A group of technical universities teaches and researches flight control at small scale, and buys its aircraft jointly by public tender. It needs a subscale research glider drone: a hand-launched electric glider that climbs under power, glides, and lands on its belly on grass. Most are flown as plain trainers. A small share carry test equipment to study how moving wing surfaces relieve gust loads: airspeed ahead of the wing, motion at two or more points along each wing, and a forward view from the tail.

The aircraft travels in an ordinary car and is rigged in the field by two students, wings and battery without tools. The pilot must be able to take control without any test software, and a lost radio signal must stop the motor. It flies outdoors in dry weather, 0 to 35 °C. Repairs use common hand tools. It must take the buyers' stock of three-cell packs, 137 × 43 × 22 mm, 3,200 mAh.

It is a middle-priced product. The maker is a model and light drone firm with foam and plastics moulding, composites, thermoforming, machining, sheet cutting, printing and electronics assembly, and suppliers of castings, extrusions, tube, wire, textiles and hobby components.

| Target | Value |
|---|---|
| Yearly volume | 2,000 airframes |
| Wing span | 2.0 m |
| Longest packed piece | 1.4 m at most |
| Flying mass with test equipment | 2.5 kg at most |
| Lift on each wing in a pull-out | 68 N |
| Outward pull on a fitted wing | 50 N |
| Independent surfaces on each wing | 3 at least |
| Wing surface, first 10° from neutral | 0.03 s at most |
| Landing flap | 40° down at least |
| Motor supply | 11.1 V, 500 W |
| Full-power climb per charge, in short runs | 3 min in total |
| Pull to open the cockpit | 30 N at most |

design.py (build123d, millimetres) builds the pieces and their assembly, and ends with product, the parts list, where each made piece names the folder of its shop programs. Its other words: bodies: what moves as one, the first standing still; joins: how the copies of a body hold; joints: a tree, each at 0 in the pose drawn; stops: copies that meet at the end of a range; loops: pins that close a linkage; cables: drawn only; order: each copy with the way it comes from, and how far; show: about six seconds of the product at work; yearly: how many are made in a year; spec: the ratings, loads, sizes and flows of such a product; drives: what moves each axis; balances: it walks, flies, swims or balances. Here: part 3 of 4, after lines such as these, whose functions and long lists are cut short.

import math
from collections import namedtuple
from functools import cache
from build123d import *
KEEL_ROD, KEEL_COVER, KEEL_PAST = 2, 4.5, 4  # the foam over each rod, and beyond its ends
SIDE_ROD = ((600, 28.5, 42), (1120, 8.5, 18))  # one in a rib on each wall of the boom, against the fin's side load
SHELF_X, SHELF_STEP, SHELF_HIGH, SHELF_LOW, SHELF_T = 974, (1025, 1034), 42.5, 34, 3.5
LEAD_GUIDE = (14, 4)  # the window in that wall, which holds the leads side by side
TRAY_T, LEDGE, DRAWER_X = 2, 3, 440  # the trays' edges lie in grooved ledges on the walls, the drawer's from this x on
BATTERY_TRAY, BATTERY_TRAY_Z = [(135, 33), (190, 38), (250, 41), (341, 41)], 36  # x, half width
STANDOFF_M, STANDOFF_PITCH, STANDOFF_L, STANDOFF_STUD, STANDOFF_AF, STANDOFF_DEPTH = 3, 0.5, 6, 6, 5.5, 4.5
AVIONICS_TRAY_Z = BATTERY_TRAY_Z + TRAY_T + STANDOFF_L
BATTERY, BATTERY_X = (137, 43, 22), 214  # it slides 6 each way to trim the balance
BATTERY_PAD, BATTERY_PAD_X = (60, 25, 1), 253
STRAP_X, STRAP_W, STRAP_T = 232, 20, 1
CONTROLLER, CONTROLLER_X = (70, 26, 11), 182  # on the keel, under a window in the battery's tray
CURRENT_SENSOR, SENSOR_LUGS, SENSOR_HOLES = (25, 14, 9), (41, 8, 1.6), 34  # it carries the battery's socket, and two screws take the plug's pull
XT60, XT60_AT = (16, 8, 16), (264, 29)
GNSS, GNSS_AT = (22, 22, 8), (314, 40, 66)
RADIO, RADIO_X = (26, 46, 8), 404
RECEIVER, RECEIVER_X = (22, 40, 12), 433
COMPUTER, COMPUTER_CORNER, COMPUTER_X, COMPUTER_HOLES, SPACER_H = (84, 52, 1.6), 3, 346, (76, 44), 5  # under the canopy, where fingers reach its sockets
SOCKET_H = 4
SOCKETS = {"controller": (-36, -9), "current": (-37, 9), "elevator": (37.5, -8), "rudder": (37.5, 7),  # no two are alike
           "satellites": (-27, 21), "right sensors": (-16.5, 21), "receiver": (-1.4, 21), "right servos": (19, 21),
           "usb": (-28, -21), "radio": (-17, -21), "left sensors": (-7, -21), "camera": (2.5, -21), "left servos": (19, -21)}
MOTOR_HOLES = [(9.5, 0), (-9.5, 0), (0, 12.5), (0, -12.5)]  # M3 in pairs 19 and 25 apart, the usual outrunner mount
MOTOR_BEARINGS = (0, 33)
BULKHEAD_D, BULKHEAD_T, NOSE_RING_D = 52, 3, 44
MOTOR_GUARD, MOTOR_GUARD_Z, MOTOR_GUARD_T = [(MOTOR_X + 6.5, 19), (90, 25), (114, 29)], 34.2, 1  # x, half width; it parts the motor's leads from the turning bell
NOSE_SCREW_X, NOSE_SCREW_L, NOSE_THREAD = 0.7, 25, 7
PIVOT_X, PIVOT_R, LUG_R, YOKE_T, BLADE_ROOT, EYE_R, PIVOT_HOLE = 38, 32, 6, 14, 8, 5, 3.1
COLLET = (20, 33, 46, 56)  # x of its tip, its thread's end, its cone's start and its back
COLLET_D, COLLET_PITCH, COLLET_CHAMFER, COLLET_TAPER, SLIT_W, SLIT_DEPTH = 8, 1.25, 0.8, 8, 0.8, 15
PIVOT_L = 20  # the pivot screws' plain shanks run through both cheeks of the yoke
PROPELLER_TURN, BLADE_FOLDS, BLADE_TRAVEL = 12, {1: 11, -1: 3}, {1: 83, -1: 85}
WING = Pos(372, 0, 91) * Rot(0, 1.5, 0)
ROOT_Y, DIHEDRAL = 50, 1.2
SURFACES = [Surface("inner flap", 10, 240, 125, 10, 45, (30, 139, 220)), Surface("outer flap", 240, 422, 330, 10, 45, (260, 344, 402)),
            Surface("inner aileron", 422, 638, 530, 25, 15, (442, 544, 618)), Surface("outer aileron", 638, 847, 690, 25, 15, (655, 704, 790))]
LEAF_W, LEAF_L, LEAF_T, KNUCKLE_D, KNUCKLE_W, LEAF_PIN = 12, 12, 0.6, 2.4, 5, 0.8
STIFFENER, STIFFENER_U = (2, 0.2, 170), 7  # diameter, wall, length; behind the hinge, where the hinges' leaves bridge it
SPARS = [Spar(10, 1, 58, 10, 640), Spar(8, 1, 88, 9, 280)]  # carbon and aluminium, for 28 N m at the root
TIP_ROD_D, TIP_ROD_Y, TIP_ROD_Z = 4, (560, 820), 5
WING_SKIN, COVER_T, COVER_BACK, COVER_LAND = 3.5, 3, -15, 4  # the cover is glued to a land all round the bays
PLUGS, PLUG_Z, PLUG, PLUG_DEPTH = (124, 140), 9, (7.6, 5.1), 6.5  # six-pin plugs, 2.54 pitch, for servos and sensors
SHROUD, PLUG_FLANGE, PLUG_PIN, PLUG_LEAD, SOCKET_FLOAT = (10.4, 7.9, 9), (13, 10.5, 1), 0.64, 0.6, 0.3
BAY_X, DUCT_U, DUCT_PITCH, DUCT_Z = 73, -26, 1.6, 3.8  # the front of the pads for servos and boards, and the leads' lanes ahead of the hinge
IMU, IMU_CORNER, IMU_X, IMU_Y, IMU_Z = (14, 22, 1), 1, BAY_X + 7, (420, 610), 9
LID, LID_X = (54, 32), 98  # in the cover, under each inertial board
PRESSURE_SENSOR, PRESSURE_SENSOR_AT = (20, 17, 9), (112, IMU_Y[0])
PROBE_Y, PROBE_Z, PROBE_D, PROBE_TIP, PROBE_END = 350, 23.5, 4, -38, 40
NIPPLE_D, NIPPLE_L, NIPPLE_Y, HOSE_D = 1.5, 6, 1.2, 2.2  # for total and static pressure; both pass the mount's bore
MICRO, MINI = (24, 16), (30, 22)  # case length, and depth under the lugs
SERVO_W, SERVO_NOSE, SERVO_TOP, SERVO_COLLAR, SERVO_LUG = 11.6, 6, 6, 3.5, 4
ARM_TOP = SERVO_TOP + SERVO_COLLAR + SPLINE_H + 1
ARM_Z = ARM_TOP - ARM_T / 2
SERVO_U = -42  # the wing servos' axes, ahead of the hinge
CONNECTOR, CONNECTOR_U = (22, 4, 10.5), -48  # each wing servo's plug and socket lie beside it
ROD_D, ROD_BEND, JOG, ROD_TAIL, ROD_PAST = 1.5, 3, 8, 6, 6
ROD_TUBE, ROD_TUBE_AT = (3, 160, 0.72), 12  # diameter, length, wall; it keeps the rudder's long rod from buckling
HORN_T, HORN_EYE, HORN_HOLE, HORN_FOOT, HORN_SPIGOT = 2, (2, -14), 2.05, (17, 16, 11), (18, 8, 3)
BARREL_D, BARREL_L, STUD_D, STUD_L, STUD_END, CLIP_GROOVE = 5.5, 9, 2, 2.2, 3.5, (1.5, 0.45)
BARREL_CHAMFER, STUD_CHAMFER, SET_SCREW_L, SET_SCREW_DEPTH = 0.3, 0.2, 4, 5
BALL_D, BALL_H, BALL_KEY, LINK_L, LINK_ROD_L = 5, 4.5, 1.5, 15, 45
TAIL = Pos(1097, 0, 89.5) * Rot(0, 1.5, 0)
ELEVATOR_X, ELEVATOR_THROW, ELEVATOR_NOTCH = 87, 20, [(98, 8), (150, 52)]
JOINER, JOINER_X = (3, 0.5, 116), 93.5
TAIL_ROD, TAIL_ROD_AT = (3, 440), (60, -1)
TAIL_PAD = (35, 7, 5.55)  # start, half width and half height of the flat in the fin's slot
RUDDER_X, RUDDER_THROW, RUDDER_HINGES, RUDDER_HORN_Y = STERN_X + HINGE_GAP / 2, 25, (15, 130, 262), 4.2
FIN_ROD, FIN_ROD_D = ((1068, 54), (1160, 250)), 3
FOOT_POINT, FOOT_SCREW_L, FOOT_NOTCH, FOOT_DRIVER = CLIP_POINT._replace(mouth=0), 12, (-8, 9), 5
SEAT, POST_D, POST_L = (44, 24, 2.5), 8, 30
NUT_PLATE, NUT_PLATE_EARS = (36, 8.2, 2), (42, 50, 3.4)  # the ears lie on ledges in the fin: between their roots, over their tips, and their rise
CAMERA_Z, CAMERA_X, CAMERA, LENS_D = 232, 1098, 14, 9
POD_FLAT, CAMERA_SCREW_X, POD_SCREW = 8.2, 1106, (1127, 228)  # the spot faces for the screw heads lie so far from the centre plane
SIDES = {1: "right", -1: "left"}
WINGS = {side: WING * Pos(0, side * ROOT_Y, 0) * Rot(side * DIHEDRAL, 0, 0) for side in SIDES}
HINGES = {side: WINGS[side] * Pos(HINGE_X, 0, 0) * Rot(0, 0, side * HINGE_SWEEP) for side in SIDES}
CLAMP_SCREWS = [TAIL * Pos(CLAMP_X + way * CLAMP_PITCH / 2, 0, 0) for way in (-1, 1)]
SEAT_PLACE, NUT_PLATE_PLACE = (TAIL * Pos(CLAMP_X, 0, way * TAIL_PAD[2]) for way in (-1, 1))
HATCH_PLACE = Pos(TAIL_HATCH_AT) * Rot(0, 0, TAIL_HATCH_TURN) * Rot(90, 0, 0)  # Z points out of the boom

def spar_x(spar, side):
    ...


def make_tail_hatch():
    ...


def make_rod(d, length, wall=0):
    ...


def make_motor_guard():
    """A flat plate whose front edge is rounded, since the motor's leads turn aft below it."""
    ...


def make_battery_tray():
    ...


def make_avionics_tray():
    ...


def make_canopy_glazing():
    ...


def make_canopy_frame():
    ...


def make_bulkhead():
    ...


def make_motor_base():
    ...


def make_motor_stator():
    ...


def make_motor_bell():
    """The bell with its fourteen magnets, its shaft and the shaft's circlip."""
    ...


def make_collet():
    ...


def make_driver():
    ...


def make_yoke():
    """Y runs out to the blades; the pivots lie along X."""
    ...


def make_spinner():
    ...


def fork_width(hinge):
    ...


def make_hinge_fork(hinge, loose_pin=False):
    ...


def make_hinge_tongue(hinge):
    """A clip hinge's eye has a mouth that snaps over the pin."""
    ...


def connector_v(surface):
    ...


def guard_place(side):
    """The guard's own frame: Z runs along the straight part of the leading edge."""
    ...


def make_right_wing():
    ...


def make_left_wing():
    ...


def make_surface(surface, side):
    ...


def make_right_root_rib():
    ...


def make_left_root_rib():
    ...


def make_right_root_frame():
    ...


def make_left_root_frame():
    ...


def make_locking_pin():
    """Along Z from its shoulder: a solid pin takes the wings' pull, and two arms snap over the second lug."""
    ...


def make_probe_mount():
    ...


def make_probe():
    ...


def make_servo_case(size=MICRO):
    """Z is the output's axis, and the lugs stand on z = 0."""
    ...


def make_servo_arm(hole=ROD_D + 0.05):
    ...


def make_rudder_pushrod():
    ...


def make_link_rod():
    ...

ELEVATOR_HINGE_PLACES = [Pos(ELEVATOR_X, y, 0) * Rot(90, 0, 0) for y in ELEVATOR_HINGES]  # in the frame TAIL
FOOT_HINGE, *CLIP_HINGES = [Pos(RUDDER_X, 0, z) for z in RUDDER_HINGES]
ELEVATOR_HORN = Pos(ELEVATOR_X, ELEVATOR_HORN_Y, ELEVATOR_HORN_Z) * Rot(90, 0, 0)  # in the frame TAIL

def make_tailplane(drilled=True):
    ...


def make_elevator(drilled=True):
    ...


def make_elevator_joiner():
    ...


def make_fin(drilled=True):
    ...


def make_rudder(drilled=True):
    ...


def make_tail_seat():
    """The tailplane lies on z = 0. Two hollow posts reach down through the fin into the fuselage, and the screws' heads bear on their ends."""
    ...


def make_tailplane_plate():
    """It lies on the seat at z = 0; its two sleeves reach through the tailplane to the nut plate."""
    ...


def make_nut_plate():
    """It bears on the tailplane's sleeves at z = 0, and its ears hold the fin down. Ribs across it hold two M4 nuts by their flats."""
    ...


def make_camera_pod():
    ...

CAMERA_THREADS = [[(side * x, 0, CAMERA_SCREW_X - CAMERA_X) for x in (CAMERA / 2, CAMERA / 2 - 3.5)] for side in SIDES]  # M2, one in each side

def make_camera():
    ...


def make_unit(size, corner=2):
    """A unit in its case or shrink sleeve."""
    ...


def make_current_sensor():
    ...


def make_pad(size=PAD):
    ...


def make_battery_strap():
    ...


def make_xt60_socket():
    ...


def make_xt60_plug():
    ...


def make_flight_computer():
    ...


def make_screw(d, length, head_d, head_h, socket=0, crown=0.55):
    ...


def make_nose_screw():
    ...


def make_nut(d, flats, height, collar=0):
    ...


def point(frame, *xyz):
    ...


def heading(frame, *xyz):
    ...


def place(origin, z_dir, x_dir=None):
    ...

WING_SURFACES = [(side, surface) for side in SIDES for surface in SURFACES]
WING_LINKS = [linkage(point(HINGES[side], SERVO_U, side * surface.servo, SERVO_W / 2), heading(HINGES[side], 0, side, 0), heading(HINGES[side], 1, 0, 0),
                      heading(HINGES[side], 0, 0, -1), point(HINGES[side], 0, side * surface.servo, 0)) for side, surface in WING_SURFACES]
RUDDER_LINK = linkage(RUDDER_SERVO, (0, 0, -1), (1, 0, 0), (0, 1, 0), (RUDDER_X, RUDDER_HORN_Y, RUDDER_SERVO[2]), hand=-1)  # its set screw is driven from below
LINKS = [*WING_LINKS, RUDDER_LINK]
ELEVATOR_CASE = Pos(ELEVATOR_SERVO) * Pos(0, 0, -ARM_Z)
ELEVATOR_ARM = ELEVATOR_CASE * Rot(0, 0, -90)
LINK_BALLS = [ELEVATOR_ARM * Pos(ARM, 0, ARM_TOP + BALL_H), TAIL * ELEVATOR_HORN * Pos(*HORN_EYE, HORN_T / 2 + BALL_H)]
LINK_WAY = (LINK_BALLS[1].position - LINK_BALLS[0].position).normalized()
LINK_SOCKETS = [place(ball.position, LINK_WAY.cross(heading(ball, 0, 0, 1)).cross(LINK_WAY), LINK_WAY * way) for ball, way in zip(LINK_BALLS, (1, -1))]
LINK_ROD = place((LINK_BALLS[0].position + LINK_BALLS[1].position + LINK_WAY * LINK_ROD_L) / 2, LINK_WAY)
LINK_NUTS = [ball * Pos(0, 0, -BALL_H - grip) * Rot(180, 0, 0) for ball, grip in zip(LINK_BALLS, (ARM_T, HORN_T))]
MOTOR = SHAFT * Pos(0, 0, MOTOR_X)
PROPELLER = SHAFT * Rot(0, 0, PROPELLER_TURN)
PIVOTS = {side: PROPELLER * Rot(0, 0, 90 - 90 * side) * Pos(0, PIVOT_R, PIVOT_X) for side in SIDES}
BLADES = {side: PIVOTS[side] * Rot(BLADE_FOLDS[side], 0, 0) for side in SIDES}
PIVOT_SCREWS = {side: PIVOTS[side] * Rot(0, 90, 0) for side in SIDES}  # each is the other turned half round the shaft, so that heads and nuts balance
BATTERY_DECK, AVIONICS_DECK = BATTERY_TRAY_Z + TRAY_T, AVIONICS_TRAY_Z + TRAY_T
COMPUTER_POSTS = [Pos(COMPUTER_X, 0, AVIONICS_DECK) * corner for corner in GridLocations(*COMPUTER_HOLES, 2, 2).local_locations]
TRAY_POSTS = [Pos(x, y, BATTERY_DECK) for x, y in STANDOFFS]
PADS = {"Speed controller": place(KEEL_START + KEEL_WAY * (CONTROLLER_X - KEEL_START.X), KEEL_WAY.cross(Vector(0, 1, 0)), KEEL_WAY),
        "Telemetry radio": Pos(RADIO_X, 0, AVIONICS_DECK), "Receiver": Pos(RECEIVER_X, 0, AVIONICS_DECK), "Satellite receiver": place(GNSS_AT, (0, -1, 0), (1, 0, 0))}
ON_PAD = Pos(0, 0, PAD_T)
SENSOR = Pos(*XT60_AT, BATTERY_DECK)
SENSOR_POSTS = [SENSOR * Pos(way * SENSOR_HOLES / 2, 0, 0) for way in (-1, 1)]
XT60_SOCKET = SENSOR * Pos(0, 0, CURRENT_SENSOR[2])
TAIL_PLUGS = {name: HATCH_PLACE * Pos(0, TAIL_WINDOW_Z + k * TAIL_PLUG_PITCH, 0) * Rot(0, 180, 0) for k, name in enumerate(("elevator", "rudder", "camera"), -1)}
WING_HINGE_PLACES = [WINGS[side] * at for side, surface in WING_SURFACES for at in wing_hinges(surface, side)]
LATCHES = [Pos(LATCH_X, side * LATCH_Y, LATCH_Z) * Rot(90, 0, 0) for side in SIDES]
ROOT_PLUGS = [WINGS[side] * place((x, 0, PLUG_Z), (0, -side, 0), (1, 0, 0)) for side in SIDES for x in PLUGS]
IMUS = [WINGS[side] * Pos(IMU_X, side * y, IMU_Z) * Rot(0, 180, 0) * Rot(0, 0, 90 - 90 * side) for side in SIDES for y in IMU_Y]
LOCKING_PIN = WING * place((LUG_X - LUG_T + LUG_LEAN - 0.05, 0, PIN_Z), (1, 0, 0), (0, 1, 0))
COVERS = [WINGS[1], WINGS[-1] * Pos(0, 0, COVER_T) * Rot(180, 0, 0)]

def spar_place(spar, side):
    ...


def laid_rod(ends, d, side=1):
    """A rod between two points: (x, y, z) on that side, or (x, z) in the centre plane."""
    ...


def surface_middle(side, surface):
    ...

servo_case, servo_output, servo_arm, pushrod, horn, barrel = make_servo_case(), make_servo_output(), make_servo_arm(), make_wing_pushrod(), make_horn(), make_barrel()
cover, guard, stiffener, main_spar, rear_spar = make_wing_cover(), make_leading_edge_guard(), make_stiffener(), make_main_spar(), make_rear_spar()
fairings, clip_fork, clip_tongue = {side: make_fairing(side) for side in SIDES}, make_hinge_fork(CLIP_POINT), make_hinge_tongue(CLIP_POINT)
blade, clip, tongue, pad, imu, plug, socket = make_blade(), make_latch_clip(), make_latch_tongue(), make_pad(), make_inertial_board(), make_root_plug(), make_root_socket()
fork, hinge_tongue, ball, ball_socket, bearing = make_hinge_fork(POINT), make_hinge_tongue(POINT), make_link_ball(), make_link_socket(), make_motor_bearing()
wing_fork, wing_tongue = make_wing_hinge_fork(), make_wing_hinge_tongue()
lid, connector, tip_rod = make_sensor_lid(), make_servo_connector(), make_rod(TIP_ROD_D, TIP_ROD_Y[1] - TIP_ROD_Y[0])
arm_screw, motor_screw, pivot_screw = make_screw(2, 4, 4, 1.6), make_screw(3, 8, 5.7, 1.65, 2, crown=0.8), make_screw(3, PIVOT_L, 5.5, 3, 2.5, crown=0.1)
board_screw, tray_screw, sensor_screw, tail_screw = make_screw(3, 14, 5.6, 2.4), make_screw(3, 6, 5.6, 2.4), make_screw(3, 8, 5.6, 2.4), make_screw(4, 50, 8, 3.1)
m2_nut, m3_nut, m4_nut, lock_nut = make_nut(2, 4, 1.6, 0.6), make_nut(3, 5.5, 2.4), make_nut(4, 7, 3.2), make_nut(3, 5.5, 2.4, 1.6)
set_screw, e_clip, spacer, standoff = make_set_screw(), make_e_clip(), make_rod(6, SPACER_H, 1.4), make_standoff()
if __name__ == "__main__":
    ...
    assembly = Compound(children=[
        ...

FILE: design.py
        *[laid_rod(SIDE_ROD, KEEL_ROD, side) for side in SIDES],  # Side boom rod
        HATCH_PLACE * make_tail_hatch(),  # Tail hatch-1
        *[at * connector for at in TAIL_PLUGS.values()],  # Tail connector
        Location() * make_canopy_glazing(),  # Canopy glazing-1
        Location() * make_canopy_frame(),  # Canopy frame-1
        *[at * clip for at in LATCHES],  # Latch clip
        *[at * tongue for at in LATCHES],  # Latch tongue

        MOTOR * make_bulkhead(),  # Bulkhead-1
        MOTOR * make_motor_base(),  # Motor base-1
        MOTOR * make_motor_stator(),  # Motor stator-1
        *[MOTOR * Pos(0, 0, z) * bearing for z in MOTOR_BEARINGS],  # Motor bearing
        MOTOR * make_motor_bell(),  # Motor bell-1
        *[MOTOR * Pos(x, y, -BULKHEAD_T) * Rot(180, 0, 0) * motor_screw for x, y in MOTOR_HOLES],  # Motor screw
        Pos(0, 0, MOTOR_GUARD_Z) * make_motor_guard(),  # Motor guard-1
        PROPELLER * make_collet(),  # Collet-1
        PROPELLER * make_driver(),  # Driver-1
        PROPELLER * Pos(0, 0, PIVOT_X) * make_yoke(),  # Yoke-1
        PROPELLER * Pos(0, 0, PIVOT_X - LUG_R - 1.6) * make_rod(16, 1.6, 3.8),  # Propeller washer-1
        PROPELLER * Pos(0, 0, PIVOT_X - LUG_R - 1.6) * Rot(180, 0, 0) * make_nut(8, 13, 6.8),  # Propeller nut-1
        PROPELLER * make_spinner(),  # Spinner-1
        PROPELLER * Pos(0, 0, NOSE_SCREW_X) * Rot(180, 0, 0) * make_nose_screw(),  # Spinner screw-1
        *[at * blade for at in BLADES.values()],  # Blade
        *[at * Pos(0, 0, YOKE_T / 2) * pivot_screw for at in PIVOT_SCREWS.values()],  # Pivot screw
        *[at * Pos(0, 0, -YOKE_T / 2) * Rot(180, 0, 0) * lock_nut for at in PIVOT_SCREWS.values()],  # Pivot nut

        Pos(0, 0, BATTERY_TRAY_Z) * make_battery_tray(),  # Battery tray-1
        Pos(0, 0, AVIONICS_TRAY_Z) * make_avionics_tray(),  # Avionics tray-1
        *[at * standoff for at in TRAY_POSTS],  # Standoff
        *[at * Pos(0, 0, -TRAY_T) * Rot(180, 0, 0) * m3_nut for at in TRAY_POSTS],  # Standoff nut
        *[at * Pos(0, 0, STANDOFF_L + TRAY_T) * tray_screw for at in TRAY_POSTS],  # Tray screw
        *[at * pad for at in PADS.values()],  # Pad
        Pos(BATTERY_PAD_X, 0, BATTERY_DECK) * make_pad(BATTERY_PAD),  # Battery pad-1
        Pos(BATTERY_X, 0, BATTERY_DECK) * ON_PAD * make_unit(BATTERY),  # Battery-1
        Pos(STRAP_X, 0, BATTERY_DECK) * make_battery_strap(),  # Battery strap-1
        PADS["Speed controller"] * ON_PAD * make_unit(CONTROLLER, 3),  # Speed controller-1
        SENSOR * make_current_sensor(),  # Current sensor-1
        *[at * Pos(0, 0, SENSOR_LUGS[2]) * sensor_screw for at in SENSOR_POSTS],  # Sensor screw
        *[at * Pos(0, 0, -TRAY_T) * Rot(180, 0, 0) * m3_nut for at in SENSOR_POSTS],  # Sensor nut
        XT60_SOCKET * make_xt60_socket(),  # Battery socket-1
        XT60_SOCKET * Pos(0, 0, XT60[2]) * make_xt60_plug(),  # Battery plug-1
        PADS["Telemetry radio"] * ON_PAD * make_unit(RADIO, 1),  # Telemetry radio-1
        PADS["Receiver"] * ON_PAD * make_unit(RECEIVER, 1),  # Receiver-1
        PADS["Satellite receiver"] * ON_PAD * make_unit(GNSS, 1),  # Satellite receiver-1
        Pos(COMPUTER_X, 0, AVIONICS_DECK + SPACER_H) * make_flight_computer(),  # Flight computer-1
        *[at * spacer for at in COMPUTER_POSTS],  # Spacer
        *[at * Pos(0, 0, -TRAY_T) * Rot(180, 0, 0) * board_screw for at in COMPUTER_POSTS],  # Board screw
        *[at * Pos(0, 0, SPACER_H + COMPUTER[2]) * lock_nut for at in COMPUTER_POSTS],  # Board nut

        WINGS[1] * make_right_root_frame(),  # Right root frame-1
        WINGS[-1] * make_left_root_frame(),  # Left root frame-1
        *[at * socket for at in ROOT_PLUGS],  # Root socket
        LOCKING_PIN * make_locking_pin(),  # Locking pin-1
        WINGS[1] * make_right_wing(),  # Right wing-1
        WINGS[-1] * make_left_wing(),  # Left wing-1
        WINGS[1] * make_right_root_rib(),  # Right root rib-1
        WINGS[-1] * make_left_root_rib(),  # Left root rib-1
        *[at * plug for at in ROOT_PLUGS],  # Root plug
        *[spar_place(SPARS[0], side) * main_spar for side in SIDES],  # Main spar
        *[spar_place(SPARS[1], side) * rear_spar for side in SIDES],  # Rear spar
        *[WINGS[side] * place((spar_x(SPARS[0], -side), side * TIP_ROD_Y[0], TIP_ROD_Z), (0, side, 0)) * tip_rod for side in SIDES],  # Tip rod
        *[at * cover for at in COVERS],  # Wing cover
        *[WINGS[side] * Pos(LID_X, side * y, 0) * lid for side in SIDES for y in IMU_Y],  # Sensor lid
        *[WINGS[side] * guard_place(side) * guard for side in SIDES],  # Leading edge guard
        *[at * imu for at in IMUS],  # Inertial board
        WINGS[1] * Pos(*PRESSURE_SENSOR_AT, COVER_T) * make_unit(PRESSURE_SENSOR, 1),  # Pressure sensor-1
        WINGS[1] * make_probe_mount(),  # Probe mount-1
        WINGS[1] * place((PROBE_TIP, PROBE_Y, PROBE_Z), (1, 0, 0), (0, 1, 0)) * make_probe(),  # Probe-1
        WINGS[1] * make_surface(SURFACES[0], 1),  # Right inner flap-1
        WINGS[1] * make_surface(SURFACES[1], 1),  # Right outer flap-1
        WINGS[1] * make_surface(SURFACES[2], 1),  # Right inner aileron-1
        WINGS[1] * make_surface(SURFACES[3], 1),  # Right outer aileron-1
        WINGS[-1] * make_surface(SURFACES[0], -1),  # Left inner flap-1
        WINGS[-1] * make_surface(SURFACES[1], -1),  # Left outer flap-1
        WINGS[-1] * make_surface(SURFACES[2], -1),  # Left inner aileron-1
        WINGS[-1] * make_surface(SURFACES[3], -1),  # Left outer aileron-1
        *[surface_middle(*which) * place((STIFFENER_U, -STIFFENER[2] / 2, LEAF_T + STIFFENER[0] / 2 + 0.03), (0, 1, 0)) * stiffener for which in WING_SURFACES],  # Stiffener
        *[at * wing_fork for at in WING_HINGE_PLACES],  # Wing hinge fork
        *[at * wing_tongue for at in WING_HINGE_PLACES],  # Wing hinge tongue
        *[HINGES[1] * Pos(0, surface.servo, 0) * fairings[1] for surface in SURFACES],  # Right fairing
        *[HINGES[-1] * Pos(0, -surface.servo, 0) * fairings[-1] for surface in SURFACES],  # Left fairing

        *[link.case * servo_case for link in WING_LINKS],  # Wing servo case
        *[link.arm * servo_output for link in WING_LINKS],  # Wing servo output
        *[HINGES[side] * Pos(CONNECTOR_U, side * connector_v(surface), 0.05) * connector for side, surface in WING_SURFACES],  # Servo connector
        RUDDER_LINK.case * make_servo_case(MINI),  # Rudder servo case-1
        RUDDER_LINK.arm * servo_output,  # Rudder servo output-1
        ELEVATOR_CASE * servo_case,  # Elevator servo case-1
        ELEVATOR_ARM * servo_output,  # Elevator servo output-1
        *[link.arm * servo_arm for link in LINKS],  # Servo arm
        ELEVATOR_ARM * make_servo_arm(2.1),  # Elevator servo arm-1
        *[at * Pos(0, 0, ARM_TOP) * arm_screw for at in (*(link.arm for link in LINKS), ELEVATOR_ARM)],  # Arm screw
        *[link.rod * pushrod for link in WING_LINKS],  # Wing pushrod
        RUDDER_LINK.rod * make_rudder_pushrod(),  # Rudder pushrod-1
        RUDDER_LINK.rod * place((ROD_TUBE_AT, -JOG / 2, 0), (1, 0, 0)) * make_rod(*ROD_TUBE),  # Rod tube-1
        *[link.barrel * barrel for link in LINKS],  # Barrel
        *[link.barrel * Pos(0, 0, (JOG + ROD_D) / 2 + SET_SCREW_L) * set_screw for link in LINKS],  # Set screw
        *[link.barrel * Pos(0, 0, -STUD_L - 0.42) * e_clip for link in LINKS],  # E-clip
        *[at * horn for at in (*(link.horn for link in LINKS), TAIL * ELEVATOR_HORN)],  # Horn
        *[at * ball for at in LINK_BALLS],  # Link ball
        *[at * ball_socket for at in LINK_SOCKETS],  # Link socket
        *[at * m2_nut for at in LINK_NUTS],  # Link nut
        LINK_ROD * make_link_rod(),  # Elevator pushrod-1

        Location() * make_fin(),  # Fin-1
        laid_rod(FIN_ROD, FIN_ROD_D),  # Fin rod-1
        Location() * make_rudder(),  # Rudder-1
        Location() * make_camera_pod(),  # Camera pod-1
        place((CAMERA_X, 0, CAMERA_Z), (1, 0, 0), (0, 1, 0)) * make_camera(),  # Camera-1
        *[place((CAMERA_SCREW_X, side * POD_FLAT, CAMERA_Z), (0, side, 0)) * arm_screw for side in SIDES],  # Camera screw
        place((POD_SCREW[0], -POD_FLAT, POD_SCREW[1]), (0, -1, 0)) * make_screw(2, 20, 4, 1.6),  # Pod screw-1
        place((POD_SCREW[0], POD_FLAT, POD_SCREW[1]), (0, 1, 0)) * m2_nut,  # Pod nut-1
        TAIL * make_tailplane(),  # Tailplane-1
        TAIL * place((TAIL_ROD_AT[0], -TAIL_ROD[1] / 2, TAIL_ROD_AT[1]), (0, 1, 0)) * make_rod(*TAIL_ROD),  # Tailplane rod-1
        TAIL * make_elevator(),  # Elevator-1
        TAIL * place((JOINER_X, -JOINER[2] / 2, 0.4 - JOINER[0] / 2), (0, 1, 0)) * make_elevator_joiner(),  # Elevator joiner-1
        *[TAIL * at * fork for at in ELEVATOR_HINGE_PLACES],  # Hinge fork

        *[TAIL * at * hinge_tongue for at in ELEVATOR_HINGE_PLACES],  # Hinge tongue
        *[at * clip_fork for at in CLIP_HINGES],  # Rudder hinge fork
        *[at * clip_tongue for at in CLIP_HINGES],  # Rudder hinge tongue
        FOOT_HINGE * make_hinge_fork(FOOT_POINT, loose_pin=True),  # Foot hinge fork-1
        FOOT_HINGE * make_hinge_tongue(FOOT_POINT),  # Foot hinge tongue-1
        FOOT_HINGE * Pos(0, 0, -fork_width(FOOT_POINT) / 2) * Rot(180, 0, 0) * make_screw(2, FOOT_SCREW_L, 4, 1.6),  # Foot hinge screw-1
        FOOT_HINGE * Pos(0, 0, fork_width(FOOT_POINT) / 2) * m2_nut,  # Foot hinge nut-1
        SEAT_PLACE * make_tail_seat(),  # Tail seat-1
        SEAT_PLACE * make_tailplane_plate(),  # Tailplane plate-1
        NUT_PLATE_PLACE * make_nut_plate(),  # Nut plate-1
        *[at * Pos(0, 0, TAIL_PAD[2] + NUT_PLATE[2]) * Rot(0, 0, 30) * m4_nut for at in CLAMP_SCREWS],  # Tail nut
        *[at * Pos(0, 0, -TAIL_PAD[2] - POST_L) * Rot(180, 0, 0) * tail_screw for at in CLAMP_SCREWS],  # Tail screw
    ])


# ======== Product ========

UP, DOWN, AFT, AHEAD, RIGHT, LEFT = (0, 0, 1), (0, 0, -1), (1, 0, 0), (-1, 0, 0), (0, 1, 0), (0, -1, 0)
WHITE, RED, BLACK = "#f6f6f4 plastic", "#d0143c plastic", "black plastic"
MOTOR_NAME = "brushless outrunner motor 35 x 48, 990 KV, 45 A, shaft 5"
MICRO_NAME = "hobby servo micro 12 g, digital, metal gears, 0.2 N m, 0.12 s and 0.7 A at 5.5 V"
MINI_NAME = "hobby servo mini 20 g, digital, metal gears, 0.36 N m, 0.13 s and 1 A at 5.5 V"


def made(material, finish, *names):
    return {name: {"folder": name.lower().replace(" ", "_"), "material": material, "finish": finish} for name in names}


def bought(name, material, finish, grams, **more):
    return {"bought": name, "material": material, "finish": finish, "grams": grams, **more}


def thread(male, d, pitch, start, end):
    return {"male": male, "d": d, "pitch": pitch, "from": start, "to": end}


def copies(name, *numbers):
    return [f"{name}-{n}" for n in numbers]


def surface_name(side, surface):
    return f"{SIDES[side]} {surface.name}"


def put(names, way=None, travel=30):
    return {"put": [names] if isinstance(names, str) else names, **({"from": way, "travel": travel} if way is not None else {})}


def group(name, *steps):
    return {"group": name, "steps": list(steps)}


OUTPUT_THREAD = [thread(False, 2, 0.4, (0, 0, ARM_TOP - 1), (0, 0, ARM_TOP - 5))]
pieces = {
    **made("foam", WHITE, "Left fuselage", "Right fuselage", "Right wing", "Left wing", "Wing cover", "Sensor lid", "Tail hatch", "Tailplane", "Elevator",
           *(surface_name(*which).capitalize() for which in WING_SURFACES)),
    **made("foam", RED, "Fin", "Rudder"),
    **made("foam", "#d2cbbf plastic", "Canopy frame"),
    **made("SAN", "#9a968e clear", "Canopy glazing"),
    **made("ASA", WHITE, "Belly skid", "Spinner", "Leading edge guard", "Right fairing", "Left fairing"),
    **made("ABS", WHITE, "Right root rib", "Left root rib", "Right root frame", "Left root frame", "Tailplane plate"),
    **made("ASA", RED, "Tail seat", "Nut plate"),
    **made("PA6", WHITE, "Horn", "Latch clip", "Latch tongue", "Locking pin"),
    **made("PA6-GF30", BLACK, "Bulkhead", "Blade"),
    **made("PA12", WHITE, "Probe mount"),
    **made("PA12", "#d0143c paint", "Camera pod"),
    **made("plywood", "plywood", "Battery tray", "Avionics tray"),
    **made("aluminium 7075-T6", "aluminium", "Collet", "Driver", "Yoke", "Rear spar"),
    **made("stainless spring steel 301", "stainless steel", "Wing pushrod", "Rudder pushrod"),
    **made("stainless steel 304", "stainless steel", "Stiffener", "Elevator joiner"),
    **made("brass C360", "brass", "Barrel"),
    **made("FR4", "green plastic", "Flight computer", "Inertial board"),
    **made("FR4", BLACK, "Motor guard"),
    "Main spar": bought("pultruded carbon fibre tube 10 x 8, cut to length and chamfered", "carbon fibre", BLACK, 32),
    "Tip rod": bought("carbon fibre rod 4 x 260", "carbon fibre", BLACK, 5),
    "Rod tube": bought("carbon fibre tube 3 x 1.5 x 160", "carbon fibre", BLACK, 1.3),
    "Nose rod": bought("glass fibre rod 2 x 228", "glass fibre", WHITE, 1.4),
    "Upper boom rod": bought("glass fibre rod 2 x 486", "glass fibre", WHITE, 3),
    "Side boom rod": bought("glass fibre rod 2 x 520", "glass fibre", WHITE, 3.2),
    "Lower boom rod": bought("glass fibre rod 2 x 520", "glass fibre", WHITE, 3.2),
    "Fin rod": bought("carbon fibre rod 3 x 216", "carbon fibre", RED, 2.4),
    "Tailplane rod": bought("carbon fibre rod 3 x 440", "carbon fibre", BLACK, 4.8),
    "Motor base": bought(MOTOR_NAME, "aluminium", "black anodised", 19, threads=[thread(False, 3, 0.5, (x, y, 0), (x, y, 6)) for x, y in MOTOR_HOLES]),
    "Motor stator": bought(MOTOR_NAME, "copper on silicon steel", "copper", 74),
    "Motor bearing": bought(MOTOR_NAME, "bearing steel", "steel", 2),
    "Motor bell": bought(MOTOR_NAME, "steel, magnets and aluminium", "grey anodised", 63),
    "Wing servo case": bought(MICRO_NAME, "PA6-GF30", BLACK, 11),
    "Wing servo output": bought(MICRO_NAME, "brass", "brass", 0.7, threads=OUTPUT_THREAD),
    "Elevator servo case": bought(MICRO_NAME, "PA6-GF30", "#5c1424 plastic", 11),
    "Elevator servo output": bought(MICRO_NAME, "brass", "brass", 0.7, threads=OUTPUT_THREAD),
    "Rudder servo case": bought(MINI_NAME, "PA6-GF30", "#7c1428 plastic", 19),
    "Rudder servo output": bought(MINI_NAME, "brass", "brass", 0.7, threads=OUTPUT_THREAD),
    "Servo arm": bought("servo arm 13, 21 teeth, holes 1.55", "PA6", WHITE, 0.3),
    "Elevator servo arm": bought("aluminium servo arm 13, 21 teeth, holes 2.1", "aluminium", "aluminium", 0.5),
    "Link ball": bought("ball link M2, ball 5", "brass", "brass", 0.8, threads=[thread(True, 2, 0.4, (0, 0, -BALL_H), (0, 0, -BALL_H - 4.5))]),
    "Link socket": bought("ball link M2, ball 5", "PA6", WHITE, 0.2, threads=[thread(False, 2, 0.4, (LINK_L, 0, 0), (LINK_L - 9, 0, 0))]),
    "Hinge fork": bought("pinned nylon hinge point 2.5 x 24", "PA6", WHITE, 0.1),
    "Hinge tongue": bought("pinned nylon hinge point 2.5 x 24", "PA6", WHITE, 0.1),
    **{f"Wing hinge {part}": bought("flat pinned nylon hinge 12 x 24", "PA6", WHITE, 0.13) for part in ("fork", "tongue")},
    **{f"Foot hinge {part}": bought("nylon hinge point 2.5 x 32, closed eyes for a loose pin 2", "PA6", WHITE, 0.2) for part in ("fork", "tongue")},
    **{f"Rudder hinge {part}": bought("nylon clip hinge point 2.5 x 32, pin 2", "PA6", WHITE, 0.2) for part in ("fork", "tongue")},
    **{f"{where} connector": bought("three-pole servo plug with its socket, 3 A a pole", "PA6", BLACK, 0.9) for where in ("Servo", "Tail")},
    "Battery": bought("lithium polymer battery pack 3S 11.1 V 3200 mAh 30 C, with balance lead", "lithium polymer cells", "#2c2c30 plastic", 260),
    "Battery strap": bought("hook-and-loop strap 20 x 200", "fabric", BLACK, 3, flexible=True),
    # A pad is a hook half and a loop half that pull apart, drawn as one and glued to both sides
    "Pad": bought("hook-and-loop pad 18 x 14, self-adhesive", "fabric", BLACK, 0.2),
    "Battery pad": bought("hook-and-loop pad 60 x 25, self-adhesive", "fabric", BLACK, 1.2),
    "Speed controller": bought("brushless speed controller 55 A, 2 to 4 cells, brake, low-voltage cut-off, current limit, switching regulator 5.5 V 8 A", "FR4", "#26262a plastic", 60),
    "Current sensor": bought("current and voltage sensor 60 A with XT60", "FR4", BLACK, 9),
    "Battery socket": bought("current and voltage sensor 60 A with XT60", "PA6", "#e8a020 plastic", 3.5),
    "Battery plug": bought("XT60 plug 60 A with hood", "PA6", "#e8a020 plastic", 4.5),
    "Telemetry radio": bought("telemetry radio module 868 MHz with wire aerial, 3.7 to 6 V, 0.5 W", "FR4", BLACK, 12),
    "Receiver": bought("radio control receiver 2.4 GHz, 4 to 8.4 V, seven pulse outputs, one switched output, serial output, failsafe", "ABS", BLACK, 14),
    "Satellite receiver": bought("GNSS module 22 x 22 with chip antenna, 3.6 to 6 V", "FR4", BLACK, 9),
    "Pressure sensor": bought("differential pressure sensor module 1 psi, I2C, 3.3 V", "FR4", BLACK, 4),
    "Probe": bought("pitot-static tube 4 x 78 with two hose nipples 1.5", "aluminium", "aluminium", 2.5),
    "Camera": bought("recording camera 14 x 14, 4.5 to 6 V, 1 W", "ABS", BLACK, 5, threads=[thread(False, 2, 0.4, *ends) for ends in CAMERA_THREADS]),
    "Root plug": bought("six-pole wing plug, 3 A a pole, shrouded, panel-mounted, with solder tags", "PA6", BLACK, 0.8),
    "Root socket": bought("six-pole wing socket, 3 A a pole, panel-mounted, with solder tags", "PA6", BLACK, 0.8),
    "Spacer": bought("round spacer M3 x 5, bore 3.2, outside 6, nylon", "PA6", WHITE, 0.1),
    "Standoff": bought("male-female hexagon standoff M3 x 6 + 6, 5.5 across flats, brass", "brass", "brass", 1.41,
                       threads=[thread(True, 3, 0.5, (0, 0, -0.75), (0, 0, -STANDOFF_STUD)), thread(False, 3, 0.5, (0, 0, STANDOFF_L), (0, 0, STANDOFF_L - STANDOFF_DEPTH))]),
    "Spinner screw": bought("nylon countersunk screw M3 x 25", "PA6", WHITE, 0.2, threads=[thread(True, 3, 0.5, (0, 0, -2), (0, 0, -NOSE_SCREW_L))]),
    "Tail screw": bought("nylon pan head screw M4 x 50", "PA6", WHITE, 0.9, threads=[thread(True, 4, 0.7, (0, 0, 0), (0, 0, -50))]),
    # Each blade pulls with 640 N at full speed, which bends the plain shank with 430 MPa; it yields at 1,100
    "Pivot screw": bought(f"socket cap screw M3 x {PIVOT_L}, class 12.9, plain shank {YOKE_T - 0.5}", "alloy steel 42CrMo4", "zinc steel", 1.6,
                          threads=[thread(True, 3, 0.5, (0, 0, 0.5 - YOKE_T), (0, 0, -PIVOT_L))]),
    "Camera screw": {"bought": "ISO7045 M2x4", "finish": "blackened steel"},
    # Motor, tray, sensor, arm and set screws, the standoffs' nuts and the propeller's free-running nut go in with thread locker, which is not listed as a join
    **{name: {"bought": standard} for name, standard in {
        "Motor screw": "ISO7380 M3x8", "Propeller washer": "ISO7089 M8", "Propeller nut": "ISO4032 M8", "Pivot nut": "ISO10511 M3", "Board screw": "ISO7045 M3x14",
        "Board nut": "ISO10511 M3", "Tray screw": "ISO7045 M3x6", "Standoff nut": "ISO4032 M3", "Arm screw": "ISO7045 M2x4", "Set screw": f"ISO4026 M3x{SET_SCREW_L}",
        "E-clip": "DIN6799 1.5", "Link nut": "ISO10511 M2", "Elevator pushrod": f"ROD M2x{LINK_ROD_L}", "Tail nut": "ISO4032 M4",
        "Sensor screw": "ISO7045 M3x8", "Sensor nut": "ISO4032 M3", "Pod screw": "ISO7045 M2x20", "Pod nut": "ISO10511 M2",
        "Foot hinge screw": f"ISO7045 M2x{FOOT_SCREW_L}", "Foot hinge nut": "ISO10511 M2"}.items()}}
pieces["Collet"]["threads"] = [thread(True, COLLET_D, COLLET_PITCH, (0, 0, COLLET[0]), (0, 0, COLLET[1])), thread(False, 3, 0.5, (0, 0, COLLET[0]), (0, 0, COLLET[0] + NOSE_THREAD))]
pieces["Barrel"]["threads"] = [thread(False, 3, 0.5, (0, 0, BARREL_L), (0, 0, BARREL_L - SET_SCREW_DEPTH))]

HALVES = {1: "Right fuselage-1", -1: "Left fuselage-1"}
bodies = {"airframe": [HALVES[-1]],
          "propeller": ["Motor bell-1", "Collet-1", "Driver-1", "Yoke-1", "Propeller washer-1", "Propeller nut-1", "Spinner-1", "Spinner screw-1", *copies("Pivot screw", 1, 2), *copies("Pivot nut", 1, 2)],
          "right blade": ["Blade-1"], "left blade": ["Blade-2"],
          "elevator": ["Elevator-1", "Elevator joiner-1", "Horn-10", "Link ball-2", "Link nut-2", *copies("Hinge tongue", 1, 2, 3, 4)],
          "elevator arm": ["Elevator servo output-1", "Elevator servo arm-1", "Arm screw-10", "Link ball-1", "Link nut-1"],
          "elevator rod": ["Elevator pushrod-1", *copies("Link socket", 1, 2)]}
# A servo turns about 60 degrees each way; its arm and rod are given no range, since the surface's range and the loop bound them
joints = [{"name": "propeller", "type": "hinge", "on": "airframe", "moves": "propeller", "at": point(MOTOR, 0, 0, 19), "axis": AHEAD},
          *[{"name": f"{name} blade", "type": "hinge", "on": "propeller", "moves": f"{name} blade", "at": PIVOTS[side].position, "axis": heading(PIVOTS[side], 1, 0, 0),
             "range": [-BLADE_FOLDS[side], BLADE_TRAVEL[side] - BLADE_FOLDS[side]], "holds_by": "load"} for side, name in SIDES.items()],
          {"name": "elevator", "type": "hinge", "on": "airframe", "moves": "elevator", "at": point(TAIL, ELEVATOR_X, 0, 0), "axis": RIGHT, "range": [-ELEVATOR_THROW, ELEVATOR_THROW]},
          {"name": "elevator servo", "type": "hinge", "on": "airframe", "moves": "elevator arm", "at": point(ELEVATOR_CASE, 0, 0, SERVO_TOP + 1), "axis": UP},
          {"name": "elevator rod", "type": "ball", "on": "elevator arm", "moves": "elevator rod", "at": LINK_BALLS[0].position, "axis": UP}]
loops = [{"between": ["elevator rod", "elevator"], "type": "ball", "at": LINK_BALLS[1].position, "axis": RIGHT}]
# At the hinge: the servo's 0.2 or 0.36 N m times the linkage's ratio, and a third of that in steady use. The motor: 990 rpm a volt on 11.1 V, 35 A steady and 45 A at most.
drives = [{"joint": "propeller", "by": ["Motor base-1", "Motor bell-1"], "rated": 0.31, "peak": 0.41, "speed": 65900},
          {"joint": "elevator", "by": ["Elevator servo case-1", "Elevator servo output-1"], "rated": 0.08, "peak": 0.25, "speed": 375}]
joins = [[HALVES[1], HALVES[-1], "glue"], ["Canopy glazing-1", "Canopy frame-1", "glue"],
         ["Collet-1", "Motor bell-1", "clamp"],  # no screw crosses the slit: the propeller's nut draws the collet into the driver's cone
         *[[name, half, "glue"] for half in HALVES.values() for name in ("Belly skid-1", "Nose rod-1", "Upper boom rod-1", "Lower boom rod-1", "Bulkhead-1", "Motor guard-1", "Battery tray-1",
                                                                         "Tail seat-1", "Fin-1", "Foot hinge fork-1")],
         *[[f"Pad-{n}", unit + "-1", "glue"] for n, unit in enumerate(PADS, 1)],
         *[[f"Pad-{n}", ground, "glue"] for n, ground in enumerate([HALVES[-1], "Avionics tray-1", "Avionics tray-1", HALVES[1]], 1)],
         *[[name, "Battery tray-1", "glue"] for name in copies("Sensor nut", 1, 2)],
         ["Battery pad-1", "Battery tray-1", "glue"], ["Battery pad-1", "Battery-1", "glue"],
         ["Battery strap-1", "Battery-1", "tie"],  # it closes on its own hooks and loops
         ["Battery plug-1", "Battery socket-1", "press"],  # its sprung contacts grip, and a hand pulls it out
         *[[name, "Tail hatch-1", "glue"] for name in (HALVES[-1], *copies("Tail connector", 1, 2, 3))],  # taped: the hatch comes off with its plugs
         ["Locking pin-1", "Right root rib-1", "snap"], ["Pressure sensor-1", "Sensor lid-1", "glue"], ["Probe mount-1", "Right wing-1", "glue"], ["Probe-1", "Probe mount-1", "glue"],
         *[[name, "Fin-1", "glue"] for name in ("Fin rod-1", "Tail seat-1", "Nut plate-1", *copies("Rudder hinge fork", 1, 2))],
         *[[name, "Nut plate-1", "glue"] for name in copies("Tail nut", 1, 2)], ["Rod tube-1", "Rudder pushrod-1", "glue"],
         *[[name, "Tailplane-1", "glue"] for name in ("Tailplane rod-1", "Tailplane plate-1", *copies("Hinge fork", 1, 2, 3, 4))],
         *[[name, "Elevator-1", "glue"] for name in ("Elevator joiner-1", "Horn-10", *copies("Hinge tongue", 1, 2, 3, 4))],
         *[[name, "Rudder-1", "glue"] for name in ("Horn-9", "Foot hinge tongue-1", *copies("Rudder hinge tongue", 1, 2))],
         ["Rudder servo case-1", HALVES[-1], "glue"], ["Elevator servo case-1", HALVES[-1], "glue"]]  # every servo sits on a spot of hot-melt, which peels off


def add_linkage(n, name, link, servo, rod, moving, hinge, drive):
    """The bodies, joints and drive of one surface with its servo, rod and horn."""
    case, output = (servo.replace("-", f" {part}-") for part in ("case", "output"))
    bodies.update({name: [*moving, f"Horn-{n}"], f"{name} arm": [output, f"Servo arm-{n}", f"Arm screw-{n}"], f"{name} rod": [rod, f"Barrel-{n}", f"Set screw-{n}", f"E-clip-{n}"]})
    joints.extend([{"name": name, "type": "hinge", "on": "airframe", "moves": name, **hinge},
                   {"name": f"{name} servo", "type": "hinge", "on": "airframe", "moves": f"{name} arm", "at": point(link.case, 0, 0, SERVO_TOP + 1), "axis": link.shaft},
                   {"name": f"{name} rod", "type": "hinge", "on": f"{name} arm", "moves": f"{name} rod", "at": link.tip, "axis": link.shaft}])
    loops.append({"between": [f"{name} rod", name], "at": link.eye + link.stud * HORN_T / 2, "axis": link.shaft})
    drives.append({"joint": name, "by": [case, output], **drive})


def barrel_steps(n, link):
    return [put(f"Set screw-{n}", -link.stud, 10), put(f"Horn-{n}", link.stud, 10), put(f"E-clip-{n}", -link.along, 10)]


def servo_steps(n, link, servo, rod, *more):
    """The arm goes over the rod's Z-bend, then onto the servo's spline."""
    return [group(f"rod {n}", put(rod), {"put": [f"Servo arm-{n}"], "along": rod}, *more),
            group(f"servo {n}", put([servo.replace("-", f" {part}-") for part in ("case", "output")]), put(f"@rod {n}", link.shaft, 20), put(f"Arm screw-{n}", link.shaft, 10))]


def wing_steps(side):
    k, Side = (1 if side > 0 else 2), SIDES[side].capitalize()
    below, inboard = heading(WINGS[side], 0, 0, -1), heading(WINGS[side], 0, -side, 0)
    panel, rib, cover, pair = f"{Side} wing-1", f"{Side} root rib-1", f"Wing cover-{k}", (2 * k - 1, 2 * k)
    spars, lids = [f"Main spar-{k}", f"Rear spar-{k}"], copies("Sensor lid", *pair)
    joins.extend([[name, panel, "glue"] for name in (rib, cover, *spars, f"Tip rod-{k}", f"Leading edge guard-{k}", *copies("Inertial board", *pair))])
    # The spars slide into both root frames, which take the wing's bending; the rib's lug only holds the wing in. That fit is listed as no join
    joins.extend([[name, rib, "glue"] for name in (*spars, *copies("Root plug", *pair))])
    joins.extend([[name, cover, "glue"] for name in lids])  # lids, fairings, inertial boards and the probe's mount are taped, and peel off
    aside = [group(f"{Side} rib", put(rib), put(copies("Root plug", *pair), inboard, 20))]
    steps = [put(panel), put([*spars, f"Tip rod-{k}"], below), put(f"@{Side} rib", inboard, 130), put(f"Leading edge guard-{k}", AHEAD, 15)]
    if side > 0:
        aside.append(group("lid", put(lids[0]), put("Pressure sensor-1", -below, 15)))
        # The hoses go onto the probe through the mount's open underside, and are drawn into the wing as the mount goes on
        aside.append(group("probe", put("Probe mount-1"), put("Probe-1", heading(WINGS[side], -1, 0, 0))))
        steps.append(put("@probe", -below))
    steps += [put(cover, below), put(copies("Inertial board", *pair), below), put("@lid" if side > 0 else lids[0], below), put(lids[1], below)]
    for i, surface in enumerate(SURFACES, 1):
        n, name = 4 * (k - 1) + i, surface_name(side, surface)
        link, flap, rod = WING_LINKS[n - 1], name.capitalize() + "-1", f"Wing pushrod-{n}"
        first = len(surface.hinges) * (n - 1)
        forks, tongues = ([f"Wing hinge {part}-{first + j}" for j in (1, 2, 3)] for part in ("fork", "tongue"))
        add_linkage(n, name, link, f"Wing servo-{n}", rod, [flap, f"Stiffener-{n}", *tongues],
                    {"at": WING_HINGE_PLACES[first + 1].position, "axis": heading(HINGES[side], 0, 1, 0), "range": [-surface.up, surface.down]}, {"rated": 0.065, "peak": 0.2, "speed": 450})
        joins.extend([*[[part, panel, "glue"] for part in (*forks, f"Wing servo case-{n}")], *[[part, flap, "glue"] for part in (*tongues, f"Stiffener-{n}", f"Horn-{n}")],
                      [f"{Side} fairing-{i}", cover, "glue"]])
        aside += [group(name, put(flap), put(f"Stiffener-{n}", below, 10), *[put(list(hinge), below, 10) for hinge in zip(forks, tongues)]),
                  *servo_steps(n, link, f"Wing servo-{n}", rod, put(f"Barrel-{n}", link.along, 20), *barrel_steps(n, link))]
        steps += [put(f"@{name}", below), put(f"@servo {n}", below), put(f"Servo connector-{n}", below), put(f"{Side} fairing-{i}", below)]
    return [*aside, group(f"{Side} wing", *steps), put(f"@{Side} wing", -inboard, 130)]


def root_frame_steps(side):
    k, Side, outboard = (1 if side > 0 else 2), SIDES[side].capitalize(), heading(WINGS[side], 0, side, 0)
    frame, sockets = f"{Side} root frame-1", copies("Root socket", 2 * k - 1, 2 * k)
    joins.extend([[frame, HALVES[side], "glue"], *[[name, frame, "glue"] for name in sockets], [f"Latch clip-{k}", HALVES[side], "glue"], [f"Latch tongue-{k}", "Canopy frame-1", "glue"],
                  [f"Latch tongue-{k}", f"Latch clip-{k}", "snap"], [f"Side boom rod-{k}", HALVES[side], "glue"]])  # the sockets are bedded in silicone, in which they float
    return [group(f"{Side} frame", put(frame), put(sockets, outboard, 15)), put(f"@{Side} frame", outboard)]


add_linkage(9, "rudder", RUDDER_LINK, "Rudder servo-1", "Rudder pushrod-1", ["Rudder-1", "Foot hinge tongue-1", *copies("Rudder hinge tongue", 1, 2)],
            {"at": (RUDDER_X, 0, RUDDER_HINGES[1]), "axis": UP, "range": [-RUDDER_THROW, RUDDER_THROW]}, {"rated": 0.16, "peak": 0.49, "speed": 320})
bodies["rudder rod"].append("Rod tube-1")
TAIL_AFT, TAIL_BELOW = heading(TAIL, 1, 0, 0), heading(TAIL, 0, 0, -1)
order = [
    put(HALVES[-1]),
    group("battery tray", put("Battery tray-1"), put(["Battery pad-1", *copies("Standoff", 1, 2)], UP), put([*copies("Standoff nut", 1, 2), *copies("Sensor nut", 1, 2)], DOWN)),
    *servo_steps(9, RUDDER_LINK, "Rudder servo-1", "Rudder pushrod-1", put("Rod tube-1", RUDDER_LINK.along, 200)),
    group("motor", put("Bulkhead-1"), put(["Motor base-1", "Motor stator-1", *copies("Motor bearing", 1, 2), "Motor bell-1"], AFT, 40), put(copies("Motor screw", 1, 2, 3, 4), AHEAD)),
    put(["Latch clip-2", "Nose rod-1", "Upper boom rod-1", "Lower boom rod-1", "Side boom rod-2"], RIGHT, 70),
    put("@motor", RIGHT, 60), put("Motor guard-1", RIGHT, 60), put("@battery tray", RIGHT, 100), put("@servo 9", RIGHT, 40),
    # The three leads from the tail's hatch to the cockpit are laid on the open left half's shelf and through its window, and tacked there with hot-melt
    group("right half", put(HALVES[1]), put(["Latch clip-1", "Pad-4", "Side boom rod-1"], LEFT, 60)),
    put("@right half", RIGHT, 60), *root_frame_steps(1), *root_frame_steps(-1), put("Belly skid-1", DOWN, 60),
    # Controller, computer and sensors go in through the cockpit, are plugged there, and come out the same way
    put("Pad-1", UP, 130), put("Speed controller-1", UP, 130),
    group("avionics", put("Avionics tray-1"), put([*copies("Spacer", 1, 2, 3, 4), *copies("Pad", 2, 3)], UP), put(["Flight computer-1", "Telemetry radio-1", "Receiver-1"], UP),
          put(copies("Board screw", 1, 2, 3, 4), DOWN), put(copies("Board nut", 1, 2, 3, 4), UP)),
    {"put": ["@avionics"], "path": [(-165, 0, 0), (0, 0, 120)]}, put(copies("Tray screw", 1, 2), UP, 110),
    {"put": ["Satellite receiver-1"], "path": [(0, -25, 20), (0, 0, 80)]}, put(["Current sensor-1", "Battery socket-1"], UP, 110), put(copies("Sensor screw", 1, 2), UP, 110),
    group("camera", put("Camera pod-1"), {"put": ["Camera-1"], "path": [(3.5, 0, 0), (0, 0, -25)]}, put("Camera screw-1", RIGHT, 10), put("Camera screw-2", LEFT, 10)),
    group("nuts", put("Nut plate-1"), put(copies("Tail nut", 1, 2), UP, 10)),
    group("fin", put("Fin-1"), put(["Fin rod-1", "Tail seat-1"], RIGHT), put("@nuts", RIGHT), put("@camera", AHEAD, 70), put("Pod screw-1", LEFT), put("Pod nut-1", RIGHT, 10)),
    put("@fin", UP, 50),
    group("elevator", put("Elevator-1"), put("Elevator joiner-1", TAIL_BELOW), put("Horn-10", TAIL_BELOW), *[put([f"Hinge fork-{n}", f"Hinge tongue-{n}"], -TAIL_AFT) for n in (1, 2, 3, 4)]),
    group("tailplane", put("Tailplane-1"), put("Tailplane rod-1", TAIL_BELOW), put("Tailplane plate-1", TAIL_BELOW), put("@elevator", TAIL_AFT)),
    put("@tailplane", TAIL_AFT, 130), put(copies("Tail screw", 1, 2), TAIL_BELOW, 120),
    group("rudder horn", put("Barrel-9"), *barrel_steps(9, RUDDER_LINK)[1:]),
    group("foot hinge", put(["Foot hinge fork-1", "Foot hinge tongue-1"]), put("Foot hinge screw-1", DOWN, 20), put("Foot hinge nut-1", UP, 10)),
    group("rudder", put("Rudder-1"), put("@rudder horn", RIGHT), put("@foot hinge", AHEAD), *[put([f"Rudder hinge fork-{n}", f"Rudder hinge tongue-{n}"], AHEAD) for n in (1, 2)]),
    put("@rudder", RUDDER_LINK.along, 60), barrel_steps(9, RUDDER_LINK)[0],
    group("elevator rod", put("Elevator pushrod-1"), put(["Link ball-1", "Link socket-1"], -LINK_WAY), put(["Link ball-2", "Link socket-2"], LINK_WAY),
          put("Elevator servo arm-1", DOWN), put("Link nut-1", DOWN)),
    group("elevator servo", put(["Elevator servo case-1", "Elevator servo output-1"]), put("@elevator rod", UP), put("Arm screw-10", UP)),
    put("@elevator servo", LEFT, 40), put("Link nut-2", RIGHT, 6),  # this nut is held from below, while a key turns the ball from the left
    group("hatch", put("Tail hatch-1"), put(copies("Tail connector", 1, 2, 3), RIGHT, 15)), put("@hatch", LEFT),
    *wing_steps(1), *wing_steps(-1), {"put": ["Locking pin-1"], "path": [heading(WING, -110, 0, 0), (0, 0, 80)]},
    put("Collet-1", AHEAD), put("Driver-1", AHEAD, 50),
    group("yoke", put("Yoke-1"), *[put(f"Blade-{k}", heading(PIVOTS[side], 0, 1, 0)) for k, side in enumerate(SIDES, 1)],
          *[put(f"Pivot {part}-{k}", heading(PIVOT_SCREWS[side], 0, 0, way)) for k, side in enumerate(SIDES, 1) for part, way in (("screw", 1), ("nut", -1))]),
    put("@yoke", AHEAD, 40), put("Propeller washer-1", AHEAD), put("Propeller nut-1", AHEAD), put("Spinner-1", AHEAD, 60), put("Spinner screw-1", AHEAD),
    put("Battery-1", UP, 120), {"put": ["Battery strap-1"], "in_place": "wound"}, put("Battery plug-1", UP, 60),
    group("canopy", put("Canopy frame-1"), put(copies("Latch tongue", 1, 2), DOWN), put("Canopy glazing-1", UP, 80)), put("@canopy", UP, 90)]


def cable(d, finish, *corners, radius=30):
    """A lead that runs straight between its corners and sweeps round each, as widely as there is room."""
    corners = [Vector(corner) for corner in corners]
    runs = [b - a for a, b in zip(corners, corners[1:])]
    room = [run.length * (0.95 if k in (0, len(runs) - 1) else 0.48) for k, run in enumerate(runs)]
    through = [(corners[0], runs[0])]
    for k, (corner, before, after) in enumerate(zip(corners[1:], runs, runs[1:])):
        reach = min(radius * math.tan(math.radians(before.get_angle(after)) / 2), *room[k:k + 2])
        through += [(corner - before.normalized() * reach, before), (corner + after.normalized() * reach, after)]
    return {"d": d, "finish": finish, "through": [["airframe", at, way.normalized()] for at, way in (*through, (corners[-1], runs[-1]))]}


def loom(cores, spread, *corners, pins=None, radius=30):
    """Cores (diameter, finish) side by side; pins: the last corners of each core, where they part."""
    pitch = max(d for d, _ in cores)
    return [cable(d, finish, *(Vector(corner) + Vector(spread) * pitch * (k - 1) for corner in corners), *(pins[k] if pins else ()), radius=radius)
            for k, (d, finish) in enumerate(cores)]


def servo_lead(*way, **more):
    """Ground, supply and signal."""
    return loom(SERVO_CORES, *way, **more)


def into(socket, rise=12):
    """The last two corners of a lead that is plugged into the computer from above."""
    x, y = SOCKETS[socket]
    z = AVIONICS_DECK + SPACER_H + COMPUTER[2] + SOCKET_H
    return (COMPUTER_X + x, y, z + rise), (COMPUTER_X + x, y, z)


def wing_leads(side):
    """All run along the duct ahead of the hinge, the sensors' under the servos'."""
    duct = lambda u, v, z: point(HINGES[side], u, side * v, z)
    wing = lambda x, y, z: point(WINGS[side], x, side * y, z)
    lane = lambda k: DUCT_U + DUCT_PITCH * k
    pin = lambda plug, k: [wing(plug + 2.54 * (k % 3 - 1), y, PLUG_Z + 2.54 * (k // 3 - 0.5)) for y in (30, SHROUD[2] + 3)]
    leads = []
    for k, surface in enumerate(SURFACES):
        tail, own, v, z = SERVO_U + SERVO_NOSE - MICRO[0], surface.servo - ARM_Z - MICRO[1] + 4, connector_v(surface), SERVO_W / 2
        leads += servo_lead(UP, duct(tail, own, z), duct(tail - 5.5, own, z), duct(tail - 5.5, v, z), duct(CONNECTOR_U - CONNECTOR[0] / 2, v, z), radius=3)
        leads += servo_lead(UP, duct(CONNECTOR_U + CONNECTOR[0] / 2, v, z), duct(lane(k), v, z), duct(lane(k), 80, z), pins=[pin(PLUGS[0], n) for n in (0, 1, 2 + k)], radius=5)
    for k, y in enumerate(IMU_Y, 1):
        start = y - IMU[1] / 2
        leads.append(cable(1.2, SIGNAL_LEAD, wing(IMU_X, start, IMU_Z - 2.5), wing(IMU_X, start - 9, IMU_Z - 2.5), duct(lane(k), start - 16, DUCT_Z),
                           duct(lane(k), 80, DUCT_Z), *pin(PLUGS[1], k), radius=6))
    if side > 0:
        x, y = PRESSURE_SENSOR_AT
        leads.append(cable(1.2, SIGNAL_LEAD, wing(x + PRESSURE_SENSOR[0] / 2, y, DUCT_Z + 1), duct(lane(0), y + 1, DUCT_Z), duct(lane(0), 80, DUCT_Z), *pin(PLUGS[1], 0), radius=5))
        for s in SIDES:  # total and static pressure
            at = PROBE_Y + NIPPLE_Y * s
            leads.append(cable(HOSE_D, "clear silicone", wing(PROBE_END + NIPPLE_L, at, PROBE_Z), wing(54, at, PROBE_Z), wing(76, at, 19.6), wing(90, at, 9), wing(x - 3 * s, at, 8), wing(x - 3 * s, y - PRESSURE_SENSOR[1] / 2, 8), radius=14))
    to_cockpit = lambda plug, name, inboard, z: (wing(plug, -8, PLUG_Z), wing(plug, -inboard, PLUG_Z), (460, side * (ROOT_Y - inboard - 6), z), *into(f"{SIDES[side]} {name}", z - 57))
    leads += loom(WING_CORES, (0.8, 0, 0.8), *to_cockpit(PLUGS[0], "servos", 26, 78))
    leads.append(cable(2, SIGNAL_LEAD, *to_cockpit(PLUGS[1], "sensors", 32, 83)))
    return leads


# Rails: 11.1 V from the battery, 45 A, through its plug and the current sensor to the speed controller, and in three phases to the motor (14 AWG, 3.5 and 3 across).
# 5.5 V, 8 A from the controller's regulator to the flight computer (18 AWG, 2.3 across). From there to the receiver and the tail's servos (1.7 A if both stall),
# through a 3 A resettable fuse to each wing's four servos (2.8 A if all stall; 22 AWG, 1.6 across), and through one of 1 A to radio, satellite receiver, current sensor and camera.
# 3.3 V, 0.3 A from the computer's regulator to its own chips, the four inertial boards and the pressure sensor; a second regulator feeds the override alone.
# Each servo and the controller gets its pulse through the override, from the processor or straight from the receiver; each wing has one plug for its servos and one for its sensors.
# The wings' servos are mirror images and turn opposite ways, so the receiver gives each wing a flap channel and an aileron channel of its own; the transmitter reverses the left ones.
# Stop: the pilot's switch, or a lost signal, turns the override to the receiver, whose throttle cut or failsafe stops the motor; pulling the battery's plug cuts everything.
# The pack has no fuse or protection chip, which would cut the servos in flight: at overload or low voltage the controller stops the motor alone, and the radio warns the pilot.
# Signal leads have three to eleven cores; those drawn as one lie in a sleeve
# The controller's leads part at bullet plugs, and each lead has a hand's breadth of slack at the cockpit and at the tail's hatch; neither is drawn
RED_LEAD, BLACK_LEAD, SIGNAL_LEAD = "red silicone", "black silicone", "dark grey plastic"
SERVO_CORES = [(0.9, "brown plastic"), (0.9, "red plastic"), (0.9, "orange plastic")]
WING_CORES = [(1.6, BLACK_LEAD), (1.6, RED_LEAD), (2, SIGNAL_LEAD)]
REGULATOR_CORES = [(2.3, BLACK_LEAD), (2.3, RED_LEAD), (1.6, "orange plastic")]
PLUG_TOP = point(XT60_SOCKET, 0, 0, XT60[2] + 20)
PACK_FRONT, PACK_LEAD_Z = BATTERY_X - BATTERY[0] / 2, BATTERY_DECK + 6
AERIAL_Z = AVIONICS_DECK + 0.6


def controller_end(way, y, out=0):
    """A point on the controller's front (-1) or back (1), or so far out from it."""
    return point(PADS["Speed controller"] * ON_PAD, way * (CONTROLLER[0] / 2 + out), y, CONTROLLER[2] / 2)


def into_plug(s):
    return (228, 12 - 5.5 * s, 102 + 3 * s), PLUG_TOP + (3.6 * s, 0, 19 + 3 * s), PLUG_TOP + (3.6 * s, 0, 0)


def tail_plug(name, way, out):
    """Two corners: so far out from the front (-1) or back (1) of a plug at the tail's hatch, and on it."""
    return [point(TAIL_PLUGS[name], -way * (CONNECTOR[0] / 2 + more), 0, 6) for more in (out, 0)]


def over_shelf(y):
    """Two corners of a long lead that lies on the shelf over the rudder's crank, and passes the window ahead of it."""
    return [(x, y, SHELF_HIGH + LEAD_GUIDE[1] / 2) for x in (SHELF_STEP[0] + 2, SHELF_X - 15)]
